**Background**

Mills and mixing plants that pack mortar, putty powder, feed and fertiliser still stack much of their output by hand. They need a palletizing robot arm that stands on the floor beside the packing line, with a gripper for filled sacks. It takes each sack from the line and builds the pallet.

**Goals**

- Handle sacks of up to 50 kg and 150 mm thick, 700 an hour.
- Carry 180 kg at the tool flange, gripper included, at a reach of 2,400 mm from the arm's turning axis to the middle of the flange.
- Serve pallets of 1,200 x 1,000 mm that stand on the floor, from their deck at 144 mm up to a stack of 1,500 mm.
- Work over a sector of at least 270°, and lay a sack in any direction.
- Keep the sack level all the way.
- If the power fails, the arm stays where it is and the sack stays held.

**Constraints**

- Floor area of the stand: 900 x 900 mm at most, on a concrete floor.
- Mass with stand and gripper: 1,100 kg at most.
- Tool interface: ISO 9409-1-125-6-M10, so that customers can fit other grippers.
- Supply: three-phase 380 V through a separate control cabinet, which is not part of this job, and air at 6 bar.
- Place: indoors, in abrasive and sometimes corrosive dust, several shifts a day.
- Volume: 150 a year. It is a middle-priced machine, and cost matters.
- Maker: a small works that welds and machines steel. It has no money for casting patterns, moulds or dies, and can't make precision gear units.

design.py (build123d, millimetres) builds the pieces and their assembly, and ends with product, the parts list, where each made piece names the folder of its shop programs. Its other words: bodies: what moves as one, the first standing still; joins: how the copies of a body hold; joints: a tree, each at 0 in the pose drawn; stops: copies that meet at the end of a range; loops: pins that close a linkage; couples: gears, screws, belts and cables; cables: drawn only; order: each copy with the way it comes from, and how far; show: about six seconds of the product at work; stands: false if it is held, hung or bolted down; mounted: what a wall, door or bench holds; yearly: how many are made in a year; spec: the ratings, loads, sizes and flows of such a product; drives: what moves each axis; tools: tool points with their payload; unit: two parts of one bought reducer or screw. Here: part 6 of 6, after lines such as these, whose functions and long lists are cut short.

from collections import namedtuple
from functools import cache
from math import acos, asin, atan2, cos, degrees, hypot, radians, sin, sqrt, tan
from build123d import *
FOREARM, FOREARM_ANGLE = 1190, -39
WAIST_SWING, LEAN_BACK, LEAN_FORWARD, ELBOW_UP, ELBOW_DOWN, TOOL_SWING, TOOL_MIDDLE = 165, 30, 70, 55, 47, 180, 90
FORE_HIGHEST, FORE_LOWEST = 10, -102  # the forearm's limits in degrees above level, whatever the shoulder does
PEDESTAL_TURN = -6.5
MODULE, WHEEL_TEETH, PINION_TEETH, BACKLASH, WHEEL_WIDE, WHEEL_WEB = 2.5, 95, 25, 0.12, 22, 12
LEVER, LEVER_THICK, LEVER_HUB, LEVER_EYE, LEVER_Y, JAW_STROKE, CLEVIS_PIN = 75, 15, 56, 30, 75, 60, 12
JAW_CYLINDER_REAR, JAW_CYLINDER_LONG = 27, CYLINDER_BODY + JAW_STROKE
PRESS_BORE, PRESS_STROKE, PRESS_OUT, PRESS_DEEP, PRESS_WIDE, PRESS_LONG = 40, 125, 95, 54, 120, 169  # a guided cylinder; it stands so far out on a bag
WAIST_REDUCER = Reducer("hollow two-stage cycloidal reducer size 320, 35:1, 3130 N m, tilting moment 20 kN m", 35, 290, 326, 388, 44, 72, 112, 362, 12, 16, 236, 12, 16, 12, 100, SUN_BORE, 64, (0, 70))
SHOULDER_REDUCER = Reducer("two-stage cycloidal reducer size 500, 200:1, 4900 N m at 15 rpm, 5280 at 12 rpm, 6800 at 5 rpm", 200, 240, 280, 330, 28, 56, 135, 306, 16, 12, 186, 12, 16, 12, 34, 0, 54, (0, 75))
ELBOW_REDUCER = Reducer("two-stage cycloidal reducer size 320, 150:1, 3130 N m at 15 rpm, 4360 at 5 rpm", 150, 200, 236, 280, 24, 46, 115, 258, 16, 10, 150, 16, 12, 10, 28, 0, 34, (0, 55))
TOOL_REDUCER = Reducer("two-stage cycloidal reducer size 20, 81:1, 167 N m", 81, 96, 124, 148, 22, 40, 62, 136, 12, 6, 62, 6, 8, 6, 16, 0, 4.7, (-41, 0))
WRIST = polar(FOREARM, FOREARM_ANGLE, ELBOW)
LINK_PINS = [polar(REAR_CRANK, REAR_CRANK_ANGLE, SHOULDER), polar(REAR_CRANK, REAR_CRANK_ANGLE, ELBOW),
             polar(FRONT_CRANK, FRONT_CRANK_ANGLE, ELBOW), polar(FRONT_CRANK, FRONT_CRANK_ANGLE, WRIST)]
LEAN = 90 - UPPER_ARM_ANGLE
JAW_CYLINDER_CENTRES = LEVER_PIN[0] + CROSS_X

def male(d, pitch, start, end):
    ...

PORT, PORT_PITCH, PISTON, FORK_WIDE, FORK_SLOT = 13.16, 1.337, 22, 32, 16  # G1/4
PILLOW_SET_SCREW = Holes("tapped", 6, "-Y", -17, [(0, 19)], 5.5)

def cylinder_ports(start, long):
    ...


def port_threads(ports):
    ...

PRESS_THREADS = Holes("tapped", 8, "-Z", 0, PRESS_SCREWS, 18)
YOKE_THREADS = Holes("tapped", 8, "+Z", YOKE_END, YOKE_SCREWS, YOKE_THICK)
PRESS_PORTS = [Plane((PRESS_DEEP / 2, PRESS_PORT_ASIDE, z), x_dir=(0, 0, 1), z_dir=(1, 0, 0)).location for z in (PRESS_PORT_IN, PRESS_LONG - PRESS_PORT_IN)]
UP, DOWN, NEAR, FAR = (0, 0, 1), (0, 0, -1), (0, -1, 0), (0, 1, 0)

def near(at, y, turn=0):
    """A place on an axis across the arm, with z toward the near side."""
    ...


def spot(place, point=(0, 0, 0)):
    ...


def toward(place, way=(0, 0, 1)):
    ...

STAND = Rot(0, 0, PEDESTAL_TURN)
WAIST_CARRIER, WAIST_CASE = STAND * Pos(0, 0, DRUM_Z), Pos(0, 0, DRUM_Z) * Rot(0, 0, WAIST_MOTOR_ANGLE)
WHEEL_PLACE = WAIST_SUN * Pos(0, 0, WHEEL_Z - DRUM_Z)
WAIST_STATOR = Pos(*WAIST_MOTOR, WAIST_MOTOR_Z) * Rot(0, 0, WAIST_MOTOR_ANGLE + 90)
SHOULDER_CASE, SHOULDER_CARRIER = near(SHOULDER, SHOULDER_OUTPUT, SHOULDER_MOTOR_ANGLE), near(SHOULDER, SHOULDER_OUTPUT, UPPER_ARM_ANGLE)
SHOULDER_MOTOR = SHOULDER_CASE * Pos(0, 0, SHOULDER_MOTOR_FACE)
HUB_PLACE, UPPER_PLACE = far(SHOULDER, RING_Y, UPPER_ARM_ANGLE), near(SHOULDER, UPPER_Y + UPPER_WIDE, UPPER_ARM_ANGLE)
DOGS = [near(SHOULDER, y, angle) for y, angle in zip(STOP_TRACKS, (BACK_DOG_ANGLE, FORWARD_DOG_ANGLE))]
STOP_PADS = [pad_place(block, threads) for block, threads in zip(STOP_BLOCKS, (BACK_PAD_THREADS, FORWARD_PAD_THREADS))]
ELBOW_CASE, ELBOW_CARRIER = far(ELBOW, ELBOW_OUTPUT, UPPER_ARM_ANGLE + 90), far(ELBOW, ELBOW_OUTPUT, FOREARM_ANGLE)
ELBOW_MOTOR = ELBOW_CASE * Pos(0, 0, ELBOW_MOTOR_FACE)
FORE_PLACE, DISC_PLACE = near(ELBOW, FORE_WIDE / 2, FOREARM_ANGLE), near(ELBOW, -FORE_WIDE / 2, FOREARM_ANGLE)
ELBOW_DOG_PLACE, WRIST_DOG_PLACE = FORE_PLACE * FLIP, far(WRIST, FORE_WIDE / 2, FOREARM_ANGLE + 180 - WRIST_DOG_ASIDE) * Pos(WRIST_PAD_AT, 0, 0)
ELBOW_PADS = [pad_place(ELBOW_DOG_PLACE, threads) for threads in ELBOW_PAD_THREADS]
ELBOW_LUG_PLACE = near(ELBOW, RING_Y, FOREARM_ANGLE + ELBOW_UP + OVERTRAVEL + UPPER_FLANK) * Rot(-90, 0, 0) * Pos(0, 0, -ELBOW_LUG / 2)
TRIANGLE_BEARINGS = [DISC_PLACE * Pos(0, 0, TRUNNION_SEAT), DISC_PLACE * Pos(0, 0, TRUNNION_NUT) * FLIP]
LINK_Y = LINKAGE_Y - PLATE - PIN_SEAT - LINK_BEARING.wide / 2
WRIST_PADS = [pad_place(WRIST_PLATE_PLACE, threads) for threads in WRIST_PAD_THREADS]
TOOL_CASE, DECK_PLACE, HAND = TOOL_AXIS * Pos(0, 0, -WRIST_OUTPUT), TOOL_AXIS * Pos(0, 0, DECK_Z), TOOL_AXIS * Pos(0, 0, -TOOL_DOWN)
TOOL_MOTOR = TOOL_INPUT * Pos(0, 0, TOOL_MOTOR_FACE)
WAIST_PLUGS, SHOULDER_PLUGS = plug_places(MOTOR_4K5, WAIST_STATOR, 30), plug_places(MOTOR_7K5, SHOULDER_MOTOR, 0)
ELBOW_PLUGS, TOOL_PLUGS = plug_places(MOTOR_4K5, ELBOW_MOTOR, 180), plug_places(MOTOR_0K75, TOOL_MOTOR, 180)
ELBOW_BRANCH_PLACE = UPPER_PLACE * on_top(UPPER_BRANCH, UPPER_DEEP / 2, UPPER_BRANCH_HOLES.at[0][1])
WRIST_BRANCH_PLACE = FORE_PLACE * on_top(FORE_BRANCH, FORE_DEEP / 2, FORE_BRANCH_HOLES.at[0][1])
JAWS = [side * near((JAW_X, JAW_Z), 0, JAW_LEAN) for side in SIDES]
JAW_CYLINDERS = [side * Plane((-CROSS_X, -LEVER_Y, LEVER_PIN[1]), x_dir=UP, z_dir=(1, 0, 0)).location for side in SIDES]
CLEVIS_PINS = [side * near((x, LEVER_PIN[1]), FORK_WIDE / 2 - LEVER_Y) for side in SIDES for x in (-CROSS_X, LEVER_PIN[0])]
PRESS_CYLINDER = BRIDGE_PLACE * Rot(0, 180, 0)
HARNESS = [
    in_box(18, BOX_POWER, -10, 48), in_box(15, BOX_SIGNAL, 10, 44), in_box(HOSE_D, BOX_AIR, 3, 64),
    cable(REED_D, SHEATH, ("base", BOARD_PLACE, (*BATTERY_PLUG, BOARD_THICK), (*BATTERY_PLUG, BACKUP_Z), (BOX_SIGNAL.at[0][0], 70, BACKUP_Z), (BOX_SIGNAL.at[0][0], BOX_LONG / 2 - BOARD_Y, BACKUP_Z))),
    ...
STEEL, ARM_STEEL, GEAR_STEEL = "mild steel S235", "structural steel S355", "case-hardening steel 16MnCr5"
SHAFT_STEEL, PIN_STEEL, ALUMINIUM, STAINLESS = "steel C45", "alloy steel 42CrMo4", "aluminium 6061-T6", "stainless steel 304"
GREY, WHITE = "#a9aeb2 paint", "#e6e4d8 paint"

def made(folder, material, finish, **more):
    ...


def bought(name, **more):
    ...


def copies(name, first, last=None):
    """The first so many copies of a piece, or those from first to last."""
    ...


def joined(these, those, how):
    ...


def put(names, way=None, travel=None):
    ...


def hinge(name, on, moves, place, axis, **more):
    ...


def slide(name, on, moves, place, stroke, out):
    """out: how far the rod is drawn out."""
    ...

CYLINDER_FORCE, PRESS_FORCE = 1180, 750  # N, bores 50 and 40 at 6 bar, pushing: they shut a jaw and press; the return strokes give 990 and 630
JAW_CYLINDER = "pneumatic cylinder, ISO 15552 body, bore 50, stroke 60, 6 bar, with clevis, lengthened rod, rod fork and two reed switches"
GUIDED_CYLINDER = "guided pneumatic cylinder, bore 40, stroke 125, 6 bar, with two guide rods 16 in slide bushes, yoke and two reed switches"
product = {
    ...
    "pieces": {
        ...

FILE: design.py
        "Coupling screw": bought("ISO4762 M5x8"),
        "Bearing pad": made("bearing_pad", ALUMINIUM, "aluminium"),
        "Pillow block": bought("pillow block bearing UCP205", finish="#26222a paint", material="cast iron", grams=650),
        "Pillow insert": bought("pillow block bearing UCP205", finish="steel", material="steel", grams=140, threads=PILLOW_SET_SCREW.threads()),
        "Insert set screw": bought("ISO4026 M6x6"),
        "Pillow screw": bought("ISO4762 M10x45"),
        "Jaw shaft": made("jaw_shaft", SHAFT_STEEL, "blackened steel"),
        "Lever key": bought("parallel key DIN 6885 A 8x7x25", finish="steel", material="steel", grams=10),
        "Arm key": bought("parallel key DIN 6885 AB 6x6x18", finish="steel", material="steel", grams=5),
        "Jaw lever": made("jaw_lever", ARM_STEEL, "zinc steel"),
        "Lever set screw": bought("ISO4026 M6x12"),
        "Swing arm": made("swing_arm", ALUMINIUM, "#c2384a paint"),
        "Arm washer": made("end_washer", SHAFT_STEEL, "#c2384a paint"),
        "Side plate": made("side_plate", ALUMINIUM, WHITE),
        "Side plate screw": bought("ISO10642 M8x50"),
        "Locknut M8": bought("ISO7040 M8"),
        "Finger bar": made("finger_bar", STAINLESS, "stainless steel"),
        "Finger bar screw": bought("ISO4762 M10x45"),
        "Finger": made("finger", STAINLESS, "stainless steel"),
        "Jaw cylinder": bought(JAW_CYLINDER, finish="aluminium", material="aluminium", grams=1150, threads=port_threads(cylinder_ports(JAW_CYLINDER_REAR, JAW_CYLINDER_LONG))),
        "Jaw rod": bought(JAW_CYLINDER, finish="chrome", material="steel", grams=750),
        "Clevis pin": bought("clevis pin 12x36 with head and groove", finish="zinc steel", material="steel", grams=37),
        "E-clip": bought("DIN6799 9"),
        "Press cylinder": bought(GUIDED_CYLINDER, finish="aluminium", material="aluminium", grams=2100, threads=port_threads(PRESS_PORTS) + PRESS_THREADS.threads()),
        "Press rod": bought(GUIDED_CYLINDER, finish="chrome", material="steel", grams=1500, threads=YOKE_THREADS.threads()),
        "Press cylinder screw": bought("ISO4762 M8x25"),
        "Press plate": made("press_plate", ALUMINIUM, WHITE),
        "Press plate screw": bought("ISO10642 M8x20"),
        "Air elbow": bought("swivel push-in elbow G1/4 with flow control, 8 mm tube", finish="black plastic", material="brass", grams=25, threads=[male(PORT, PORT_PITCH, (0, 0, 0), (0, 0, -8))]),
    },
    "bodies": {  # a reducer's cranks and discs turn and orbit in their carrier, but are listed with it
        "base": ["Foot-1"],
        "turret": ["Waist reducer case-1", *copies("Waist main bearing", 2), "Waist reducer seal-1", "Waist case O-ring-1", "Sun bearing outer ring-1", "Drum-1",
            "Drum O-ring-1", *copies("Waist case screw", 12), "Waist motor frame-1", "Waist stator-1", *copies("Waist motor bearing", 2), "Waist brake-1",
            "Waist encoder-1", "Waist encoder cap-1", *copies("Waist motor screw", 4), "Motor O-ring-1", "Power plug-1", "Encoder plug-1", "Grease nipple-1",
            "Vent screw-1", "Turret seal-1", "Stop stud-1", "Buffer-1", "Buffer washer-1", "End screw-2", "Turret floor-1", "Gear case-1", "Motor pad-1",
            *copies("Saddle", 2), "Rear wall-1", "Front wall-1", "Shoulder barrel-1", "Cheek-1", "Cheek rib-1", "Shelf-1", "Horn-1", "Stop block-1", "Forward block-1",
            "Stop pad-1", "Forward pad-1", *copies("Stop pad screw", 4), "Junction box-1",
            *copies("Junction screw", 2), "Shoulder reducer case-1", *copies("Shoulder main bearing", 2), "Shoulder reducer seal-1", "Shoulder case O-ring-1",
            *copies("Shoulder case screw", 16), "Shoulder motor flange-1", "Shoulder flange O-ring-1", *copies("Shoulder flange screw", 8), "Grease nipple-2",
            "Shoulder motor frame-1", "Shoulder stator-1", *copies("Shoulder motor bearing", 2), "Shoulder brake-1", "Shoulder encoder-1",
            "Shoulder encoder cap-1", *copies("Shoulder motor screw", 4), "Motor O-ring-2", "Power plug-2", "Encoder plug-2", "Guide bearing inner ring-1", "Link pin-1",
            "Washer M20-9", "Locknut M20-9", "Link cap-1", "Link cap screw-1"],
        "waist sun": ["Waist sun-1", "Sun pilot inner ring-1", "Sun bearing inner ring-1", "Waist wheel-1", *copies("Wheel screw", 6)],
        "waist rotor": ["Waist rotor-1", "Waist pinion-1", "End washer-1", "End screw-1"],
        "upper arm": ["Shoulder carrier-1", *copies("Shoulder cycloid disc", 2), *copies("Shoulder crank", 3), "Shoulder hub-1", "Upper arm tube-1", "Elbow housing-1",
            *copies("Hub backing", 2), *copies("Housing backing", 2), "Stop dog-1", "Forward dog-1", "Elbow stop block-1", "Elbow stop lug-1", "Outlet O-ring-2", "Drain plug-2",
            *copies("Hard washer M16", 13, 24), *copies("Shoulder carrier screw", 12), "Dowel 12-3", "Hub cover-1",
            *copies("Hub cover screw", 6), "Elbow reducer case-1", *copies("Elbow main bearing", 2), "Elbow reducer seal-1", "Elbow case O-ring-1",
            *copies("Elbow case screw", 16), "Elbow motor flange-1", "Elbow flange O-ring-1", *copies("Elbow flange screw", 8), "Grease nipple-3",
            "Elbow motor frame-1", "Elbow stator-1", *copies("Elbow motor bearing", 2), "Elbow brake-1", "Elbow encoder-1", "Elbow encoder cap-1",
            *copies("Elbow motor screw", 4), "Motor O-ring-3", "Power plug-3", "Encoder plug-3", *copies("Large clip", 3), *copies("Clip screw", 3), "Elbow branch-1",
            *copies("Clip screw", 7, 8)],
        "shoulder rotor": ["Shoulder rotor-1", "Shoulder input gear-1", "Shoulder gear screw-1"],
        "forearm": ["Elbow carrier-1", *copies("Elbow cycloid disc", 2), *copies("Elbow crank", 3), "Forearm head-1", "Forearm tube-1", "Nose strip-1", "Wrist boss-1",
            "Elbow dog-1", "Lower elbow pad-1", *copies("Stop pad screw", 5, 6), "Elbow pad-1", *copies("Elbow pad screw", 2), "Wrist dog-1",
            *copies("Limit switch", 2), *copies("Limit switch screw", 4), "Outlet O-ring-3", "Drain plug-3",
            *copies("Hard washer M12", 16), *copies("Elbow carrier screw", 16), "Dowel 10-1", "Trunnion-1", *copies("Trunnion screw", 8), *copies("Triangle bearing cone", 2), "Trunnion locknut-1",
            *copies("Wrist bearing cup", 2), *copies("Wrist seal", 2), *copies("Wrist circlip", 2), *copies("Wrist cup ring", 2), *copies("Conduit clip", 3), *copies("Clip screw", 4, 6),
            "Wrist branch-1", *copies("Clip screw", 9, 10), *copies("Lead clamp shell", 2), *copies("Lead clamp screw", 2)],
        "elbow rotor": ["Elbow rotor-1", "Elbow input gear-1", "Elbow gear screw-1"],
        "triangle": ["Triangle-1", "Triangle hub-1", "Triangle seal-1", *copies("Triangle bearing cup", 2), "Triangle circlip-1", *copies("Triangle cup ring", 2), "Hub cap-1",
            *copies("Hub cap screw", 6), *copies("Link bearing inner ring", 2), *copies("Link pin", 2, 3), *copies("Washer M20", 10, 11),
            *copies("Locknut M20", 10, 11), *copies("Link cap", 2, 3), *copies("Link cap screw", 2, 3)],
        "rear link": ["Rear link tube-1", "Guide eye-1", "Guide bearing outer ring-1", "Link eye-1", "Link bearing outer ring-1", *copies("Circlip", 2)],
        "front link": ["Front link tube-1", "Link eye-2", "Link bearing outer ring-2", "Guide eye-2", "Guide bearing outer ring-2", *copies("Circlip", 3, 4)],
        "wrist": ["Guide bearing inner ring-2", "Link pin-4", "Washer M20-12", "Locknut M20-12", "Link cap-4", "Link cap screw-4", "Wrist horn-1", "Wrist plate-1",
            *copies("Wrist pad", 2), *copies("Wrist pad screw", 4), "Switch sector-1", *copies("Sector screw", 2),
            "Wrist deck-1", "Wrist wall-1", *copies("Wrist bearing cone", 2), "Wrist shaft-1", "Shaft plug screw-1", "Wrist spacer-1", "Wrist sleeve-1",
            "Wrist locknut-1", "Tool reducer case-1", *copies("Tool main bearing", 2), "Tool reducer seal-1", "Tool case O-ring-1", *copies("Tool case screw", 12),
            "Tool motor flange-1", "Tool flange O-ring-1", *copies("Tool flange screw", 6), "Tool grease nipple-1", "Tool motor frame-1",
            "Tool stator-1", *copies("Tool motor bearing", 2), "Tool brake-1", "Tool encoder-1", "Tool encoder cap-1", *copies("Tool motor screw", 4),
            "Tool motor O-ring-1", "Tool power plug-1", "Tool encoder plug-1", *copies("Lead clamp shell", 3, 4), *copies("Lead clamp screw", 3, 4),
            "Wrist coupling-1", *copies("Wrist coupling screw", 2)],
        "gripper": ["Tool carrier-1", *copies("Tool cycloid disc", 2), *copies("Tool crank", 3), "Tool flange-1", *copies("Tool carrier screw", 6), "Dowel 6-1",
            "Outlet O-ring-4", "Tool drain plug-1", "Dowel 10-2", "Mount plate-1", *copies("Mount screw", 6), *copies("Gripper screw", 4), *copies("Dowel 8", 2),
            *copies("Spacer block", 2), "Press bridge-1", *copies("Gripper beam", 2), *copies("Gripper rail", 2), *copies("End plate", 2), *copies("End plate screw", 8),
            *copies("Frame screw", 4), *copies("Slot nut", 14), *copies("Cross plate", 2), *copies("Washer M8", 14), *copies("Slot screw", 8), *copies("Rail screw", 4),
            *copies("Cylinder bracket", 2), *copies("Bracket screw", 4), "Valve island-1", *copies("Island screw", 2), "Pressure switch-1", *copies("Switch screw", 2),
            "Hose bracket-1", *copies("Hose bracket screw", 2), "Coupling block-1", "Coupling screw-1", *copies("Bearing pad", 4), *copies("Pillow block", 4),
            *copies("Washer M10", 8), *copies("Pillow screw", 8), "Press cylinder-1", *copies("Press cylinder screw", 4), *copies("Air elbow", 5, 6)],
        "tool rotor": ["Tool rotor-1", "Tool input gear-1", "Tool gear screw-1"],
        "front jaw": [*copies("Pillow insert", 2), *copies("Insert set screw", 2), "Jaw shaft-1", "Lever key-1", *copies("Arm key", 2), "Jaw lever-1",
            "Lever set screw-1", *copies("Swing arm", 2), *copies("Arm washer", 2), *copies("End screw", 3, 4), "Side plate-1", *copies("Side plate screw", 4),
            *copies("Washer M8", 15, 18), *copies("Locknut M8", 4), "Finger bar-1", *copies("Finger bar screw", 2), *copies("Finger", 8)],
        "rear jaw": [*copies("Pillow insert", 3, 4), *copies("Insert set screw", 3, 4), "Jaw shaft-2", "Lever key-2", *copies("Arm key", 3, 4), "Jaw lever-2",
            "Lever set screw-2", *copies("Swing arm", 3, 4), *copies("Arm washer", 3, 4), *copies("End screw", 5, 6), "Side plate-2", *copies("Side plate screw", 5, 8),
            *copies("Washer M8", 19, 22), *copies("Locknut M8", 5, 8), "Finger bar-2", *copies("Finger bar screw", 3, 4), *copies("Finger", 9, 16)],
        "front cylinder": ["Jaw cylinder-1", "Clevis pin-1", "E-clip-1", *copies("Air elbow", 2)],
        "rear cylinder": ["Jaw cylinder-2", "Clevis pin-3", "E-clip-3", *copies("Air elbow", 3, 4)],
        "front rod": ["Jaw rod-1", "Clevis pin-2", "E-clip-2"],
        "rear rod": ["Jaw rod-2", "Clevis pin-4", "E-clip-4"],
        "press": ["Press rod-1", "Press plate-1", *copies("Press plate screw", 4)],
    },
    # Screws at the reducers are class 12.9 and torqued, so that friction carries the peak torque and a dowel only clocks; every screw without a locknut is set with threadlocker.
    # The three seams that carry the arm (tube to hub, tube to housing, tube to head) are welded right through on their backings and tested by ultrasound: class 71, against
    # 37 MPa of range with 180 kg. At hub and housing a fillet of 8 caps the groove. Turret, upper arm and forearm are then stress-relieved at 580 C, before any seat or face is finished.
    "joins": [  # MAG fillet and butt welds, TIG on the fingers; gear case and motor pad are also seal-welded to the floor round the grease room, inside the tooling holes
        *joined(copies("Pedestal leg", 4), copies("Foot", 4), "weld"), *joined(copies("Pedestal leg", 4), ["Pedestal top-1"], "weld"),
            *joined(copies("Top rail", 4), ["Pedestal top-1"], "weld"), *joined(["Connector rail-1",
            *copies("Low rail", 3)], copies("Pedestal leg", 4), "weld"), *joined(["Connector rail-1", *copies("Low rail", 3)], [*copies("Pedestal leg", 2, 4),
            "Pedestal leg-1"], "weld"), *joined(copies("Top rail", 4), copies("Pedestal leg", 4), "weld"), *joined(copies("Top rail", 4),
            [*copies("Pedestal leg", 2, 4), "Pedestal leg-1"], "weld"), *joined(["Gusset-1", "Gusset-3", "Gusset-5", "Gusset-7"], copies("Pedestal leg", 4), "weld"),
            *joined(["Gusset-1", "Gusset-3", "Gusset-5", "Gusset-7"], copies("Foot", 4), "weld"), *joined(["Gusset-2", "Gusset-4", "Gusset-6", "Gusset-8"],
            copies("Pedestal leg", 4), "weld"), *joined(["Gusset-2", "Gusset-4", "Gusset-6", "Gusset-8"], copies("Foot", 4), "weld"),
            ["Stop stud-1", "Gear case-1", "weld"],
            *joined(["Gear case-1", "Stop stud-1", "Motor pad-1", *copies("Saddle", 2), "Rear wall-1", "Front wall-1", "Cheek-1", "Cheek rib-1", "Stop block-1", "Forward block-1"],
            ["Turret floor-1"], "weld"), *joined([*copies("Saddle", 2), "Rear wall-1", "Front wall-1", "Cheek-1", "Shelf-1"], ["Shoulder barrel-1"], "weld"),
            *joined(copies("Saddle", 2), ["Rear wall-1"], "weld"), *joined(copies("Saddle", 2), ["Front wall-1"], "weld"),
            *joined(["Saddle-1", "Cheek rib-1", "Shelf-1"], ["Cheek-1"], "weld"), ["Horn-1", "Shelf-1", "weld"], ["Turret seal-1", "Turret floor-1", "press"],
            *joined(["Shoulder hub-1", "Elbow housing-1", "Elbow stop block-1"], ["Upper arm tube-1"], "weld"), *joined(["Stop dog-1", "Forward dog-1"], ["Shoulder hub-1"], "weld"),
            *joined([*copies("Hub backing", 2), *copies("Housing backing", 2)], ["Upper arm tube-1"], "weld"),
            *joined(copies("Hub backing", 2), ["Shoulder hub-1"], "weld"), *joined(copies("Housing backing", 2), ["Elbow housing-1"], "weld"),
            ["Elbow stop lug-1", "Elbow housing-1", "weld"], ["Elbow dog-1", "Forearm head-1", "weld"],

            *joined(["Forearm head-1", "Nose strip-1", "Wrist boss-1", "Elbow dog-1", "Wrist dog-1"], ["Forearm tube-1"], "weld"), ["Triangle hub-1", "Triangle-1", "weld"], ["Triangle seal-1",
            "Triangle hub-1", "press"], ["Triangle circlip-1", "Triangle hub-1", "snap"], *joined(["Guide eye-1", "Link eye-1"], ["Rear link tube-1"], "weld"),
            *joined(["Link eye-2", "Guide eye-2"], ["Front link tube-1"], "weld"), *joined(copies("Circlip", 4), ["Guide eye-1", *copies("Link eye", 2), "Guide eye-2"], "snap"),
            *joined(["Wrist horn-1", "Wrist plate-1", "Wrist wall-1"], ["Wrist deck-1"], "weld"), *joined(["Wrist horn-1", "Wrist plate-1"], ["Wrist wall-1"], "weld"),
            *joined(copies("Wrist seal", 2), ["Wrist boss-1"], "press"), *joined(copies("Wrist bearing cup", 2), ["Wrist boss-1"], "press"),
            *joined(copies("Wrist circlip", 2), ["Wrist boss-1"], "snap"), ["Dowel 12-1", "Pedestal top-1", "press"], ["Dowel 12-2", "Waist carrier-1", "press"],
            ["Dowel 12-3", "Shoulder carrier-1", "press"], ["Dowel 10-1", "Elbow carrier-1", "press"], ["Dowel 6-1", "Tool carrier-1", "press"], ["Dowel 10-2",
            "Tool flange-1", "press"], *joined(copies("Finger", 8), ["Finger bar-1"], "weld"), *joined(copies("Finger", 9, 16), ["Finger bar-2"], "weld"),
            *joined(copies("Dowel 8", 2), ["Spacer block-1"], "press"),
    ],
    # The ranges of the four axes are the controller's limits. Waist, shoulder and elbow have padded hard stops 2 degrees beyond them; the tool turn has none.
    # Shoulder plus elbow must also stay between -49 and 63
    # 1 degree beyond those, the limit switches stop the drives; 2 degrees beyond, the wrist's dog meets a pad, which holds the forearm off gripper, link pin and tool motor even with the brakes lifted.
    # Within SLOW_ZONE of a trip the forearm may tilt at 30 degrees a second only, and comes to rest 3 degrees after it. If it enters that zone at the full 150, it is tripped there, and rests within 20 degrees.
    # The tool turns half a turn either way from where the gripper's coupling faces its hose, so the hose never wraps behind the neck.
    "joints": [
        hinge("waist", "base", "turret", WAIST_CASE, UP, range=[PEDESTAL_TURN - WAIST_SWING, PEDESTAL_TURN + WAIST_SWING]),
        hinge("shoulder", "turret", "upper arm", SHOULDER_CASE, FAR, range=[-LEAN_BACK - LEAN, LEAN_FORWARD - LEAN]),
        hinge("elbow", "upper arm", "forearm", ELBOW_CASE, FAR, range=[-ELBOW_UP, ELBOW_DOWN], after={"shoulder": FOREARM_ANGLE + ELBOW_UP - FORE_HIGHEST}),
        hinge("wrist pivot", "forearm", "wrist", near(WRIST, 0), FAR),
        hinge("tool turn", "wrist", "gripper", TOOL_CASE, UP, range=[TOOL_MIDDLE - TOOL_SWING, TOOL_MIDDLE + TOOL_SWING]),
        hinge("triangle pivot", "forearm", "triangle", TRIANGLE_BEARINGS[0], FAR),
        hinge("rear link pivot", "turret", "rear link", near(LINK_PINS[0], LINK_Y), FAR),
        hinge("front link pivot", "triangle", "front link", near(LINK_PINS[2], LINK_Y), FAR),
        hinge("waist sun", "turret", "waist sun", WHEEL_PLACE, UP),
        hinge("waist rotor", "turret", "waist rotor", WAIST_STATOR, UP),
        hinge("shoulder rotor", "turret", "shoulder rotor", SHOULDER_MOTOR, FAR),
        hinge("elbow rotor", "upper arm", "elbow rotor", ELBOW_MOTOR, FAR),
        hinge("tool rotor", "wrist", "tool rotor", TOOL_MOTOR, UP),
        hinge("front jaw pivot", "gripper", "front jaw", JAWS[0], NEAR),
        hinge("rear jaw pivot", "gripper", "rear jaw", JAWS[1], FAR),
        hinge("front cylinder pivot", "gripper", "front cylinder", JAW_CYLINDERS[0], NEAR),
        hinge("rear cylinder pivot", "gripper", "rear cylinder", JAW_CYLINDERS[1], FAR),
        slide("front jaw", "front cylinder", "front rod", JAW_CYLINDERS[0] * Pos(0, 0, JAW_CYLINDER_REAR + JAW_CYLINDER_LONG), JAW_STROKE, JAW_STROKE),
        slide("rear jaw", "rear cylinder", "rear rod", JAW_CYLINDERS[1] * Pos(0, 0, JAW_CYLINDER_REAR + JAW_CYLINDER_LONG), JAW_STROKE, JAW_STROKE),
        slide("press", "gripper", "press", PRESS_CYLINDER * Pos(0, 0, PRESS_LONG), PRESS_STROKE, PRESS_OUT),
    ],
    "loops": [
        {"between": ["rear link", "triangle"], "at": spot(near(LINK_PINS[1], LINK_Y)), "axis": FAR},
        {"between": ["front link", "wrist"], "at": spot(near(LINK_PINS[3], LINK_Y)), "axis": FAR},
        *[{"between": [f"{jaw} rod", f"{jaw} jaw"], "at": spot(cylinder, (0, 0, JAW_CYLINDER_CENTRES)), "axis": FAR} for jaw, cylinder in zip(("front", "rear"), JAW_CYLINDERS)],
    ],
    "couples": [
        {"follows": "waist sun", "drive": "waist", "ratio": -WAIST_REDUCER.ratio, "between": ["Waist sun-1", "Waist crank-1"], "unit": True},
        {"follows": "waist rotor", "drive": "waist sun", "ratio": -WHEEL_TEETH / PINION_TEETH, "between": ["Waist pinion-1", "Waist wheel-1"]},
        {"follows": "shoulder rotor", "drive": "shoulder", "ratio": SHOULDER_REDUCER.ratio, "between": ["Shoulder input gear-1", "Shoulder crank-1"], "unit": True},
        {"follows": "elbow rotor", "drive": "elbow", "ratio": ELBOW_REDUCER.ratio, "between": ["Elbow input gear-1", "Elbow crank-1"], "unit": True},
        {"follows": "tool rotor", "drive": "tool turn", "ratio": TOOL_REDUCER.ratio, "between": ["Tool input gear-1", "Tool crank-1"], "unit": True},
    ],
    "stops": [{"joint": joint, "at": at, "between": pair} for joint, ends, pair in (("front jaw", (-JAW_STROKE, 0), ["Jaw rod-1", "Jaw cylinder-1"]), ("rear jaw", (-JAW_STROKE, 0), ["Jaw rod-2", "Jaw cylinder-2"]),
                                                                                   ("press", (-PRESS_OUT, PRESS_STROKE - PRESS_OUT), ["Press rod-1", "Press cylinder-1"])) for at in ends],
    # Rated is motor torque x ratio x 0.8 to 0.85, or the reducer's rating where that is less; the elbow's reducer bears its figure to a mean of 9 rpm. The motors run to 2,350 and 3,000 rpm.
    # With gripper and a 50 kg bag at full reach the shoulder holds 5,000 N m. The whole 180 kg there is 6,400 N m: within its motor's 7,700, and short-time duty for its reducer.
    "drives": [
        {"joint": "waist", "by": ["Waist stator-1", "Waist rotor-1"], "rated": 3040, "peak": 7500, "speed": 90, "brake": True},
        {"joint": "shoulder", "by": ["Shoulder stator-1", "Shoulder rotor-1"], "rated": 5280, "peak": 12250, "speed": 70, "brake": True},
        {"joint": "elbow", "by": ["Elbow stator-1", "Elbow rotor-1"], "rated": 3640, "peak": 7750, "speed": 80, "brake": True},
        {"joint": "tool turn", "by": ["Tool stator-1", "Tool rotor-1"], "rated": 155, "peak": 410, "speed": 220, "brake": True},
        {"joint": "front jaw", "by": ["Jaw cylinder-1", "Jaw rod-1"], "rated": CYLINDER_FORCE, "peak": CYLINDER_FORCE, "speed": 250},
        {"joint": "rear jaw", "by": ["Jaw cylinder-2", "Jaw rod-2"], "rated": CYLINDER_FORCE, "peak": CYLINDER_FORCE, "speed": 250},
        {"joint": "press", "by": ["Press cylinder-1", "Press rod-1"], "rated": PRESS_FORCE, "peak": PRESS_FORCE, "speed": 300},
    ],
    "tools": [{"on": "Tool flange-1", "at": spot(HAND), "payload_kg": 180}],
    # Supply, from the cabinet through the two sockets of the connector box:
    #   24 V, 5 A: four brake relays lift the brakes through two more cores of the power leads; the gripper's cable feeds the valve island (three valves, 0.15 A),
    #       whose inputs read the six reed switches, one at each end of each stroke, and the pressure switch; each of the forearm's two limit switches has its own lead to the safety relay;
    #   5 V, 0.6 A: each drive feeds and reads its encoder through an encoder lead; the battery board holds the encoders' counts at 3.6 V, 0.4 mA while the cabinet is off, and for 12 minutes without its cell;
    #   air at 6 bar: from the inlet through trunk, conduit, wrist coupling and yellow hose to the island, which works the two jaw cylinders and the press;
    #   earth: the power socket's leading pin goes to its own screw in box and pedestal, by a strap to the lid, and on through the trunk and each power lead to the four motors' frames.
    # The cabinet holds the main breaker, a fuse for each rail, and the drives' overload and earth-fault trips; the cell has its fuse on the board. The robot works inside an interlocked fence.
    # The stop buttons, on cabinet and pendant, open a two-channel safety relay that takes the torque off all four drives and drops the brake relays; the valves stay as they are, so the bag stays held.
    # So do the limit switches when both are uncovered; when one is, they arm a safe speed monitor on the shoulder's and elbow's encoders, which opens the same relay.
    # The trunk carries everything up the waist's axis to the junction box; the conduit carries on what elbow, wrist and gripper need.
    "cables": HARNESS,
    "order": [
        put(copies("Foot", 4)), put(copies("Pedestal leg", 4), UP, 30), put(copies("Gusset", 8), UP, 720), put(["Connector rail-1", "Low rail-2"], UP, 700),
            put(["Low rail-1", "Low rail-3"], UP, 700), put(["Top rail-1", "Top rail-3"], UP, 80), put(["Top rail-2", "Top rail-4"], UP, 80),
            put(["Pedestal top-1"], UP, 30), put(copies("Anchor stud", 8), UP, 70), put(copies("Washer M20", 8), UP, 50), put(copies("Locknut M20", 8), UP, 50),
            put(["Stop post-1"], UP, 30), put(copies("Post screw", 4), UP, 45),
        {"group": "connector box", "steps": [
            put(["Connector box-1"]), put(["Trunk gland-1"], toward(STAND, NEAR), 20), put(["Panel nut M63-1"], toward(STAND, FAR), 20),
                put(["Power socket-1"], toward(STAND, FAR), 20), put(["Panel nut M50-1"], toward(STAND, NEAR), 20), put(["Signal socket-1"], toward(STAND, FAR), 20),
                put(["Panel nut M32-1"], toward(STAND, NEAR), 20), put(["Air inlet-1"], toward(STAND, FAR), 20), put(["Panel nut M16-1"], toward(STAND, NEAR), 20),
                put(["Battery board-1"], UP, 15), put(copies("Board screw", 4), UP, 16), put(["Toothed washer-2"], UP, 100), put(["Earth lug-2"], UP, 100),
                put(["Earth screw-2"], UP, 100),
        ]},
        put(["@connector box"], UP, 30), put(["Toothed washer-1"], UP, 110), put(["Earth lug-1"], UP, 110),
            {"put": [*copies("Box screw", 4), "Earth screw-1"], "path": [(0, 0, 120), toward(STAND, (-130, 0, 0)), toward(STAND, (0, 250, 0))]},
        {"group": "box lid", "steps": [
            put(["Box cover-1", "Box gasket-1"]), put(["Toothed washer-3"], DOWN, 15), put(["Earth lug-3"], DOWN, 15), put(["Earth screw-3"], DOWN, 25),
        ]},
        put(["@box lid"], UP, 50), put(copies("Cover screw", 4), UP, 25),
        {"group": "turret", "steps": [
            put(["Turret floor-1"]), put(["Gear case-1"], DOWN, 30), put(["Stop stud-1"], DOWN, 50), put(["Motor pad-1"], UP, 30), put(copies("Saddle", 2), UP, 30),
                put(["Rear wall-1", "Front wall-1"], UP, 270), put(["Shoulder barrel-1"], UP, 200), put(["Cheek-1"], NEAR, 140), put(["Cheek rib-1"], UP, 450),
                put(["Shelf-1"], UP, 70), put(["Horn-1"], UP, 70), put(["Stop block-1", "Forward block-1"], UP, 400), put(["Turret seal-1"], UP, 20),
                put(["Sun bearing inner ring-1", "Sun bearing outer ring-1"], DOWN, 60), put(["Drum O-ring-1"], DOWN, 20), put(["Drum-1"], DOWN, 20),
            {"group": "waist reducer", "steps": [
                put(["Waist reducer case-1", *copies("Waist main bearing", 2), "Waist reducer seal-1", "Waist carrier-1", *copies("Waist cycloid disc", 2),
                    *copies("Waist crank", 3), "Waist sun-1", "Sun pilot inner ring-1", "Sun pilot outer ring-1"]), put(["Dowel 12-2"], DOWN, 25),
                    put(["Waist case O-ring-1"], UP, 100), put(["Waist wheel-1"], UP, 50), put(copies("Wheel screw", 6), UP, 35),
            ]},
            put(["@waist reducer"], DOWN, 170), put(copies("Waist case screw", 12), DOWN, 140), put(["Outlet O-ring-1"], DOWN, 15),
            {"group": "base flange", "steps": [
                put(["Base flange-1"]), put(["Carrier O-ring-1"], UP, 20), put(["Drain plug-1"], DOWN, 20),
            ]},
            put(["@base flange"], DOWN, 30), put(copies("Hard washer M16", 12), DOWN, 15), put(copies("Waist carrier screw", 12), DOWN, 65),
            {"group": "sleeve", "steps": [
                put(["Cable sleeve-1"]), put(["Sleeve O-ring-1"], UP, 200),
            ]},
            put(["@sleeve"], DOWN, 215), put(copies("Sleeve screw", 4), DOWN, 30), put(["Buffer-1"], DOWN, 70), put(["Buffer washer-1"], DOWN, 20),
                put(["End screw-2"], DOWN, 30), put(["Grease nipple-1", "Vent screw-1"], UP, 20),
        ]},
        put(["Dowel 12-1"], UP, 25), put(["@turret"], UP, 120), {"put": copies("Base screw", 8), "path": [(0, 0, -150), toward(STAND, (0, -600, 0))]}, {"put":
            ["Junction box-1"], "path": [(-170, 0, 0), (0, 400, 0)]}, {"put": copies("Junction screw", 2), "path": [(-190, 0, 0), (0, 400, 0)]},
        {"group": "waist motor", "steps": [
            put(["Waist motor frame-1", "Waist stator-1", *copies("Waist motor bearing", 2), "Waist brake-1", "Waist encoder-1", "Waist encoder cap-1", "Waist rotor-1"]),
                put(["Waist pinion-1"], DOWN, 70), put(["End washer-1"], DOWN, 15), put(["End screw-1"], DOWN, 30),
        ]},
        put(["Motor O-ring-1"], UP, 20), {"put": ["@waist motor"], "path": [(0, 0, 90), (-350, 150, 0)]}, put(copies("Waist motor screw", 4), UP, 50), {"put": ["Power plug-1", "Encoder plug-1"],
            "path": [toward(WAIST_PLUGS[0], (0, 0, 18)), (45, -26, 0), (0, 0, 135), (0, 400, 0)]},
        {"group": "shoulder reducer", "steps": [
            put(["Shoulder reducer case-1", *copies("Shoulder main bearing", 2), "Shoulder reducer seal-1", "Shoulder carrier-1", *copies("Shoulder cycloid disc", 2),
                *copies("Shoulder crank", 3)]), put(["Shoulder case O-ring-1"], NEAR, 90), put(["Dowel 12-3"], FAR, 25),
        ]},
        {"put": ["@shoulder reducer"], "path": [(0, 85, 0), (0, 0, 400)]}, put(copies("Shoulder case screw", 16), FAR, 60), put(["Outlet O-ring-2"], FAR, 15),
            put(["Stop pad-1"], toward(STOP_PADS[0]), 20), put(copies("Stop pad screw", 2), toward(STOP_PADS[0]), 90),
            put(["Forward pad-1"], toward(STOP_PADS[1]), 20), put(copies("Stop pad screw", 3, 4), toward(STOP_PADS[1]), 100),
        {"group": "upper arm", "steps": [
            put(["Upper arm tube-1"]), put(copies("Hub backing", 2), toward(UPPER_PLACE, (-1, 0, 0)), 70), put(copies("Housing backing", 2), toward(UPPER_PLACE, (1, 0, 0)), 70),
                put(["Shoulder hub-1"], toward(UPPER_PLACE, (-1, 0, 0)), 60), put(["Elbow housing-1"], toward(UPPER_PLACE, (1, 0, 0)), 60),
                put(["Stop dog-1"], toward(DOGS[0], (1, 0, 0)), 20), put(["Forward dog-1"], toward(DOGS[1], (1, 0, 0)), 20), put(["Elbow stop block-1"], NEAR, 20),
                put(["Elbow stop lug-1"], toward(ELBOW_LUG_PLACE, (1, 0, 0)), 20), put(["Drain plug-2"], toward(HUB_PLACE, NEAR), 20),
        ]},
        put(["@upper arm"], FAR, 180), put(copies("Hard washer M16", 13, 24), FAR, 130), put(copies("Shoulder carrier screw", 12), FAR, 180), put(["Hub cover-1"], FAR, 20),
            put(copies("Hub cover screw", 6), FAR, 22),
        {"group": "shoulder flange", "steps": [
            put(["Shoulder motor flange-1"]), put(["Shoulder flange O-ring-1"], FAR, 20), put(["Grease nipple-2"], NEAR, 45),
        ]},
        put(["@shoulder flange"], NEAR, 30), put(copies("Shoulder flange screw", 8), NEAR, 65),
        {"group": "shoulder motor", "steps": [
            put(["Shoulder motor frame-1", "Shoulder stator-1", *copies("Shoulder motor bearing", 2), "Shoulder brake-1", "Shoulder encoder-1", "Shoulder encoder cap-1",
                "Shoulder rotor-1"]), put(["Shoulder input gear-1"], FAR, 85), put(["Shoulder gear screw-1"], FAR, 90),
        ]},
        put(["Motor O-ring-2"], NEAR, 40), put(["@shoulder motor"], NEAR, 200), put(copies("Shoulder motor screw", 4), NEAR, 50), put(["Power plug-2",
            "Encoder plug-2"], toward(SHOULDER_PLUGS[0]), 22),
        {"group": "elbow reducer", "steps": [
            put(["Elbow reducer case-1", *copies("Elbow main bearing", 2), "Elbow reducer seal-1", "Elbow carrier-1", *copies("Elbow cycloid disc", 2),
                *copies("Elbow crank", 3)]), put(["Elbow case O-ring-1"], FAR, 80), put(["Dowel 10-1"], NEAR, 25),
        ]},
        put(["@elbow reducer"], NEAR, 90), put(copies("Elbow case screw", 16), NEAR, 50), put(["Outlet O-ring-3"], NEAR, 15),
        {"group": "forearm", "steps": [
            put(["Forearm tube-1"]), put(["Forearm head-1"], toward(FORE_PLACE, (-1, 0, 0)), 30), put(["Nose strip-1"], toward(FORE_PLACE, (1, 0, 0)), 90),
                put(["Wrist boss-1"], NEAR, 135), put(["Elbow dog-1", "Wrist dog-1"], FAR, 20), put(["Wrist circlip-1"], NEAR, 45), put(["Wrist circlip-2"], FAR, 45),
                put(["Wrist cup ring-1"], NEAR, 45), put(["Wrist cup ring-2"], FAR, 45),
                put(["Wrist bearing cone-1", "Wrist bearing cup-1"], NEAR, 40), put(["Wrist bearing cone-2", "Wrist bearing cup-2"], FAR, 40),
                put(["Wrist seal-1"], NEAR, 20), put(["Wrist seal-2"], FAR, 20), put(["Wrist spacer-1"], NEAR, 20), put(["Drain plug-3"], toward(FORE_PLACE, NEAR), 20),
                put(["Lower elbow pad-1"], toward(ELBOW_PADS[0]), 20), put(copies("Stop pad screw", 5, 6), toward(ELBOW_PADS[0]), 80), put(["Elbow pad-1"], toward(ELBOW_PADS[1]), 20),
                put(copies("Elbow pad screw", 2), toward(ELBOW_PADS[1]), 55), put(copies("Limit switch", 2), FAR, 20), put(copies("Limit switch screw", 4), FAR, 25),
        ]},
        put(["@forearm"], NEAR, 30), put(copies("Hard washer M12", 16), NEAR, 90), put(copies("Elbow carrier screw", 16), NEAR, 125),
        {"group": "elbow flange", "steps": [
            put(["Elbow motor flange-1"]), put(["Elbow flange O-ring-1"], NEAR, 25), put(["Grease nipple-3"], FAR, 20),
        ]},
        put(["@elbow flange"], FAR, 30), put(copies("Elbow flange screw", 8), FAR, 50),
        {"group": "elbow motor", "steps": [
            put(["Elbow motor frame-1", "Elbow stator-1", *copies("Elbow motor bearing", 2), "Elbow brake-1", "Elbow encoder-1", "Elbow encoder cap-1", "Elbow rotor-1"]),
                put(["Elbow input gear-1"], NEAR, 70), put(["Elbow gear screw-1"], NEAR, 70),
        ]},
        put(["Motor O-ring-3"], FAR, 20), put(["@elbow motor"], FAR, 135), put(copies("Elbow motor screw", 4), FAR, 50), put(["Power plug-3", "Encoder plug-3"],
            toward(ELBOW_PLUGS[0]), 22), put(["Trunnion-1"], NEAR, 20), put(copies("Trunnion screw", 8), NEAR, 40),
        {"group": "triangle", "steps": [
            put(["Triangle-1"]), put(["Triangle hub-1"], NEAR, 35), put(["Triangle circlip-1"], FAR, 45), put(["Triangle cup ring-1"], FAR, 45), put(["Triangle cup ring-2"], NEAR, 45),
                put(["Triangle bearing cone-1", "Triangle bearing cup-1"], FAR, 45), put(["Triangle seal-1"], FAR, 15),
                put(["Triangle bearing cone-2", "Triangle bearing cup-2"], NEAR, 45), put(["Link pin-2"], NEAR, 60), put(["Washer M20-10"], FAR, 36),
                put(["Locknut M20-10"], FAR, 36), put(["Link pin-3"], NEAR, 60), put(["Washer M20-11"], FAR, 36), put(["Locknut M20-11"], FAR, 36),
        ]},
        put(["@triangle"], NEAR, 100), put(["Trunnion locknut-1"], NEAR, 25), put(["Hub cap-1"], NEAR, 25), put(copies("Hub cap screw", 6), NEAR, 40),
            put(["Link pin-1"], NEAR, 60), put(["Washer M20-9"], FAR, 36), put(["Locknut M20-9"], FAR, 36),
        {"group": "rear link", "steps": [
            put(["Rear link tube-1"]), put(["Guide eye-1"], toward(UPPER_PLACE, (-1, 0, 0)), 20), put(["Link eye-1"], toward(UPPER_PLACE, (1, 0, 0)), 20),
                put(["Guide bearing inner ring-1", "Guide bearing outer ring-1"], NEAR, 40), put(["Link bearing inner ring-1", "Link bearing outer ring-1"], NEAR, 40),
                put(copies("Circlip", 2), NEAR, 15),
        ]},
        put(["@rear link"], NEAR, 50), put(copies("Link cap", 2), NEAR, 20), put(copies("Link cap screw", 2), NEAR, 40),
        {"group": "wrist", "steps": [
            put(["Wrist deck-1"]), put(["Wrist wall-1"], (1, 0, 0), 20), put(["Wrist horn-1"], NEAR, 20), put(["Wrist plate-1"], FAR, 20),
            {"group": "tool reducer", "steps": [
                put(["Tool reducer case-1", *copies("Tool main bearing", 2), "Tool reducer seal-1", "Tool carrier-1", *copies("Tool cycloid disc", 2),
                    *copies("Tool crank", 3)]), put(["Tool case O-ring-1"], UP, 25), put(["Dowel 6-1"], DOWN, 15),
            ]},
            put(["@tool reducer"], DOWN, 70), put(copies("Tool case screw", 12), DOWN, 50), put(["Outlet O-ring-4"], DOWN, 15), put(["Tool flange-1"], DOWN, 20),
                put(copies("Tool carrier screw", 6), DOWN, 55), put(["Dowel 10-2"], DOWN, 20), put(["Tool drain plug-1"], (-1, 0, 0), 15),
            {"group": "tool motor flange", "steps": [
                put(["Tool motor flange-1"]), put(["Tool flange O-ring-1"], DOWN, 15), put(["Tool grease nipple-1"], UP, 15),
            ]},
            put(["@tool motor flange"], UP, 75), put(copies("Tool flange screw", 6), UP, 220),
            {"group": "tool motor", "steps": [
                put(["Tool motor frame-1", "Tool stator-1", *copies("Tool motor bearing", 2), "Tool brake-1", "Tool encoder-1", "Tool encoder cap-1", "Tool rotor-1"]),
                    put(["Tool input gear-1"], DOWN, 40), put(["Tool gear screw-1"], DOWN, 35),
            ]},
            put(["Tool motor O-ring-1"], UP, 50), {"put": ["@tool motor"], "path": [(0, 0, 50), (0, 60, 30)]}, put(copies("Tool motor screw", 4), UP, 26),
                put(["Tool power plug-1", "Tool encoder plug-1"], FAR, 15), put(["Link pin-4"], NEAR, 60), put(["Washer M20-12"], FAR, 36),
                put(["Locknut M20-12"], FAR, 36),
        ]},
        put(["@wrist"], (1, 0, 0), 260), put(["Wrist sleeve-1"], FAR, 45), put(["Wrist shaft-1"], NEAR, 220), put(["Wrist locknut-1"], FAR, 25),
            put(["Shaft plug screw-1"], NEAR, 26), put(["Switch sector-1"], toward(WRIST_DOG_PLACE, NEAR), 170), put(copies("Sector screw", 2), FAR, 40),
            put(["Wrist pad-1"], FAR, 45), put(copies("Wrist pad screw", 2), toward(WRIST_PADS[0]), 36),
            put(["Wrist pad-2"], FAR, 45), put(copies("Wrist pad screw", 3, 4), toward(WRIST_PADS[1]), 36),
        {"group": "front link", "steps": [
            put(["Front link tube-1"]), put(["Link eye-2"], toward(FORE_PLACE, (-1, 0, 0)), 20), put(["Guide eye-2"], toward(FORE_PLACE, (1, 0, 0)), 20),
                put(["Link bearing inner ring-2", "Link bearing outer ring-2"], NEAR, 40), put(["Guide bearing inner ring-2", "Guide bearing outer ring-2"], NEAR, 40),
                put(copies("Circlip", 3, 4), NEAR, 15),
        ]},
        put(["@front link"], NEAR, 50), put(copies("Link cap", 3, 4), NEAR, 20), put(copies("Link cap screw", 3, 4), NEAR, 40),
            put([*copies("Large clip", 3), "Elbow branch-1"], toward(ELBOW_BRANCH_PLACE), 20), put([*copies("Clip screw", 3), *copies("Clip screw", 7, 8)], toward(ELBOW_BRANCH_PLACE), 20),
            put([*copies("Conduit clip", 3), "Wrist branch-1", "Lead clamp shell-1"], toward(WRIST_BRANCH_PLACE), 20), put(["Lead clamp shell-2"], toward(WRIST_BRANCH_PLACE), 20),
            put([*copies("Clip screw", 4, 6), *copies("Clip screw", 9, 10)], toward(WRIST_BRANCH_PLACE), 20), put(copies("Lead clamp screw", 2), toward(WRIST_BRANCH_PLACE), 40),
            put(["Lead clamp shell-3", "Wrist coupling-1"], FAR, 20), put(["Lead clamp shell-4"], FAR, 20), put([*copies("Lead clamp screw", 3, 4), *copies("Wrist coupling screw", 2)], FAR, 40),
            put(["Mount plate-1"], DOWN, 25), put(copies("Mount screw", 6), DOWN, 35),
        {"group": "gripper", "steps": [
            put(copies("Gripper beam", 2)), put(copies("Slot nut", 13, 14), (1, 0, 0), 390), put(copies("Slot nut", 2), (-1, 0, 0), 170),
                put(copies("Slot nut", 3, 4), (-1, 0, 0), 170), put(copies("Slot nut", 5, 6), (1, 0, 0), 170), put(copies("Slot nut", 7, 8), (1, 0, 0), 170),
                put(["Slot nut-9", "Slot nut-11"], (-1, 0, 0), 140), put(["Slot nut-10", "Slot nut-12"], (1, 0, 0), 140), put(["End plate-1"], (1, 0, 0), 20),
                put(["End plate-2"], (-1, 0, 0), 20), put(copies("End plate screw", 4), (1, 0, 0), 40), put(copies("End plate screw", 5, 8), (-1, 0, 0), 40),
                put(copies("Gripper rail", 2), DOWN, 20), put(copies("Washer M8", 9, 12), DOWN, 15), put(copies("Rail screw", 4), DOWN, 40), put(copies("Bearing pad", 4), DOWN, 20),
            {"group": "front jaw shaft", "steps": [
                put(["Jaw shaft-1"]), put(["Lever key-1"], toward(JAWS[0], (1, 0, 0)), 15), put(["Jaw lever-1"], toward(JAWS[0]), 160), put(["Lever set screw-1"],
                    toward(JAWS[0], (-1, 0, 0)), 25), put(["Pillow block-1", "Pillow insert-1"], toward(JAWS[0], DOWN), 110), put(["Pillow block-2", "Pillow insert-2"],
                    toward(JAWS[0]), 110), put(copies("Insert set screw", 2), DOWN, 15),
            ]},
            put(["@front jaw shaft"], DOWN, 100),
            {"group": "rear jaw shaft", "steps": [
                put(["Jaw shaft-2"]), put(["Lever key-2"], toward(JAWS[1], (1, 0, 0)), 15), put(["Jaw lever-2"], toward(JAWS[1]), 160), put(["Lever set screw-2"],
                    toward(JAWS[1], (-1, 0, 0)), 25), put(["Pillow block-3", "Pillow insert-3"], toward(JAWS[1], DOWN), 110), put(["Pillow block-4", "Pillow insert-4"],
                    toward(JAWS[1]), 110), put(copies("Insert set screw", 3, 4), DOWN, 15),
            ]},
            put(["@rear jaw shaft"], DOWN, 100), put(copies("Washer M10", 8), DOWN, 80), put(copies("Pillow screw", 8), DOWN, 110), put(copies("Arm key", 2),
                toward(JAWS[0], (1, 0, 0)), 15), put(["Swing arm-1"], toward(JAWS[0]), 30), put(["Swing arm-2"], toward(JAWS[0], DOWN), 30), put(["Arm washer-1"],
                toward(JAWS[0]), 15), put(["Arm washer-2"], toward(JAWS[0], DOWN), 15), put(["End screw-3"], toward(JAWS[0]), 30), put(["End screw-4"],
                toward(JAWS[0], DOWN), 30), {"put": ["Side plate-1"], "path": [toward(JAWS[0], (-10, 0, 0)), (0, 0, -200)]}, {"put": copies("Side plate screw", 4),
                "path": [toward(JAWS[0], (-55, 0, 0)), (0, 0, -200)]}, put(copies("Washer M8", 15, 18), toward(JAWS[0], (1, 0, 0)), 25),
                put(copies("Locknut M8", 4), toward(JAWS[0], (1, 0, 0)), 25),
            {"group": "front jaw comb", "steps": [
                put(["Finger bar-1"]), put(copies("Finger", 8), toward(JAWS[0], (0, -1, 0)), 35),
            ]},
            put(["@front jaw comb"], toward(JAWS[0], (0, -1, 0)), 20), put(copies("Finger bar screw", 2), toward(JAWS[0], (0, -1, 0)), 55),
                put(copies("Arm key", 3, 4), toward(JAWS[1], (1, 0, 0)), 15), put(["Swing arm-3"], toward(JAWS[1]), 30), put(["Swing arm-4"], toward(JAWS[1], DOWN),
                30), put(["Arm washer-3"], toward(JAWS[1]), 15), put(["Arm washer-4"], toward(JAWS[1], DOWN), 15), put(["End screw-5"], toward(JAWS[1]), 30),
                put(["End screw-6"], toward(JAWS[1], DOWN), 30), {"put": ["Side plate-2"], "path": [toward(JAWS[1], (-10, 0, 0)), (0, 0, -200)]}, {"put":
                copies("Side plate screw", 5, 8), "path": [toward(JAWS[1], (-55, 0, 0)), (0, 0, -200)]}, put(copies("Washer M8", 19, 22), toward(JAWS[1],
                (1, 0, 0)), 25), put(copies("Locknut M8", 5, 8), toward(JAWS[1], (1, 0, 0)), 25),
            {"group": "rear jaw comb", "steps": [
                put(["Finger bar-2"]), put(copies("Finger", 9, 16), toward(JAWS[1], (0, -1, 0)), 35),
            ]},
            put(["@rear jaw comb"], toward(JAWS[1], (0, -1, 0)), 20), put(copies("Finger bar screw", 3, 4), toward(JAWS[1], (0, -1, 0)), 55),
            {"group": "cylinder 1", "steps": [
                put(["Jaw cylinder-1", "Jaw rod-1"]), put(copies("Air elbow", 2), UP, 15), put(["Cylinder bracket-1"], UP, 40), put(["Clevis pin-1"],
                    toward(CLEVIS_PINS[0], DOWN), 45), put(["E-clip-1"], DOWN, 20), put(["Cross plate-1"], UP, 20), put(copies("Bracket screw", 2), UP, 35),
            ]},
            put(["@cylinder 1"], UP, 140), put(["Clevis pin-2"], toward(CLEVIS_PINS[0], DOWN), 42), put(["E-clip-2"], DOWN, 20),
            {"group": "cylinder 2", "steps": [
                put(["Jaw cylinder-2", "Jaw rod-2"]), put(copies("Air elbow", 3, 4), UP, 15), put(["Cylinder bracket-2"], UP, 40), put(["Clevis pin-3"],
                    toward(CLEVIS_PINS[2], DOWN), 45), put(["E-clip-3"], DOWN, 20), put(["Cross plate-2"], UP, 20), put(copies("Bracket screw", 3, 4), UP, 35),
            ]},
            put(["@cylinder 2"], UP, 140), put(["Clevis pin-4"], toward(CLEVIS_PINS[2], DOWN), 42), put(["E-clip-4"], DOWN, 20), put(copies("Washer M8", 8), UP, 15),
                put(copies("Slot screw", 8), UP, 30), put(["Valve island-1", "Pressure switch-1"], UP, 20), put([*copies("Island screw", 2),
                *copies("Switch screw", 2)], UP, 40), put(["Hose bracket-1"], NEAR, 20), put(copies("Washer M8", 13, 14), NEAR, 15),
                put(copies("Hose bracket screw", 2), NEAR, 26), put(["Coupling block-1"], NEAR, 20), put(["Coupling screw-1"], NEAR, 18),
            {"group": "press", "steps": [
                put(["Press cylinder-1", "Press rod-1"]), put(copies("Air elbow", 5, 6), (-1, 0, 0), 15), put(["Press bridge-1"], UP, 20),
                    put(copies("Press cylinder screw", 4), UP, 35),
            ]},
            put(["@press"], UP, 300), put(copies("Spacer block", 2), UP, 20), put(copies("Frame screw", 4), UP, 130), put(copies("Dowel 8", 2), UP, 20),
                {"put": ["Press plate-1"], "path": [(0, 0, -20), (0, -500, 0)]}, put(copies("Press plate screw", 4), DOWN, 30),
        ]},
        put(["@gripper"], DOWN, 60), put(copies("Gripper screw", 4), UP, 45),
    ],
    "show": [
        {"move": {"shoulder": -22, "elbow": -12}, "seconds": 0.8},
        {"move": {"waist": -85, "shoulder": 20, "elbow": -35, "tool turn": 90}, "seconds": 1.5},
        {"move": {"shoulder": 48, "elbow": -25}, "seconds": 0.9},
        {"move": {"front jaw": -JAW_STROKE, "rear jaw": -JAW_STROKE, "press": -PRESS_OUT}, "seconds": 0.5},
        {"move": {"shoulder": 20, "elbow": -25}, "seconds": 0.7},
        {"move": {"waist": 0, "shoulder": -5, "elbow": 0, "tool turn": -90}, "seconds": 1.3},
        {"move": {"shoulder": 12, "elbow": 8}, "seconds": 0.6},
        {"move": {"front jaw": 0, "rear jaw": 0}, "seconds": 0.4},
        {"move": {"press": 0}, "seconds": 0.4},
        {"move": {"shoulder": 0, "elbow": 0, "tool turn": 0}, "seconds": 0.7},
    ],
    "stands": False,
    "mounted": [*copies("Foot", 4), *copies("Anchor stud", 8)],  # the studs go 170 deep into the concrete, and are drawn only above it
    "spec": {"grams": 850000,
             "loads": [{"on": "Tool flange-1", "newtons": 1770, "way": DOWN, "at": spot(HAND)}]},
}
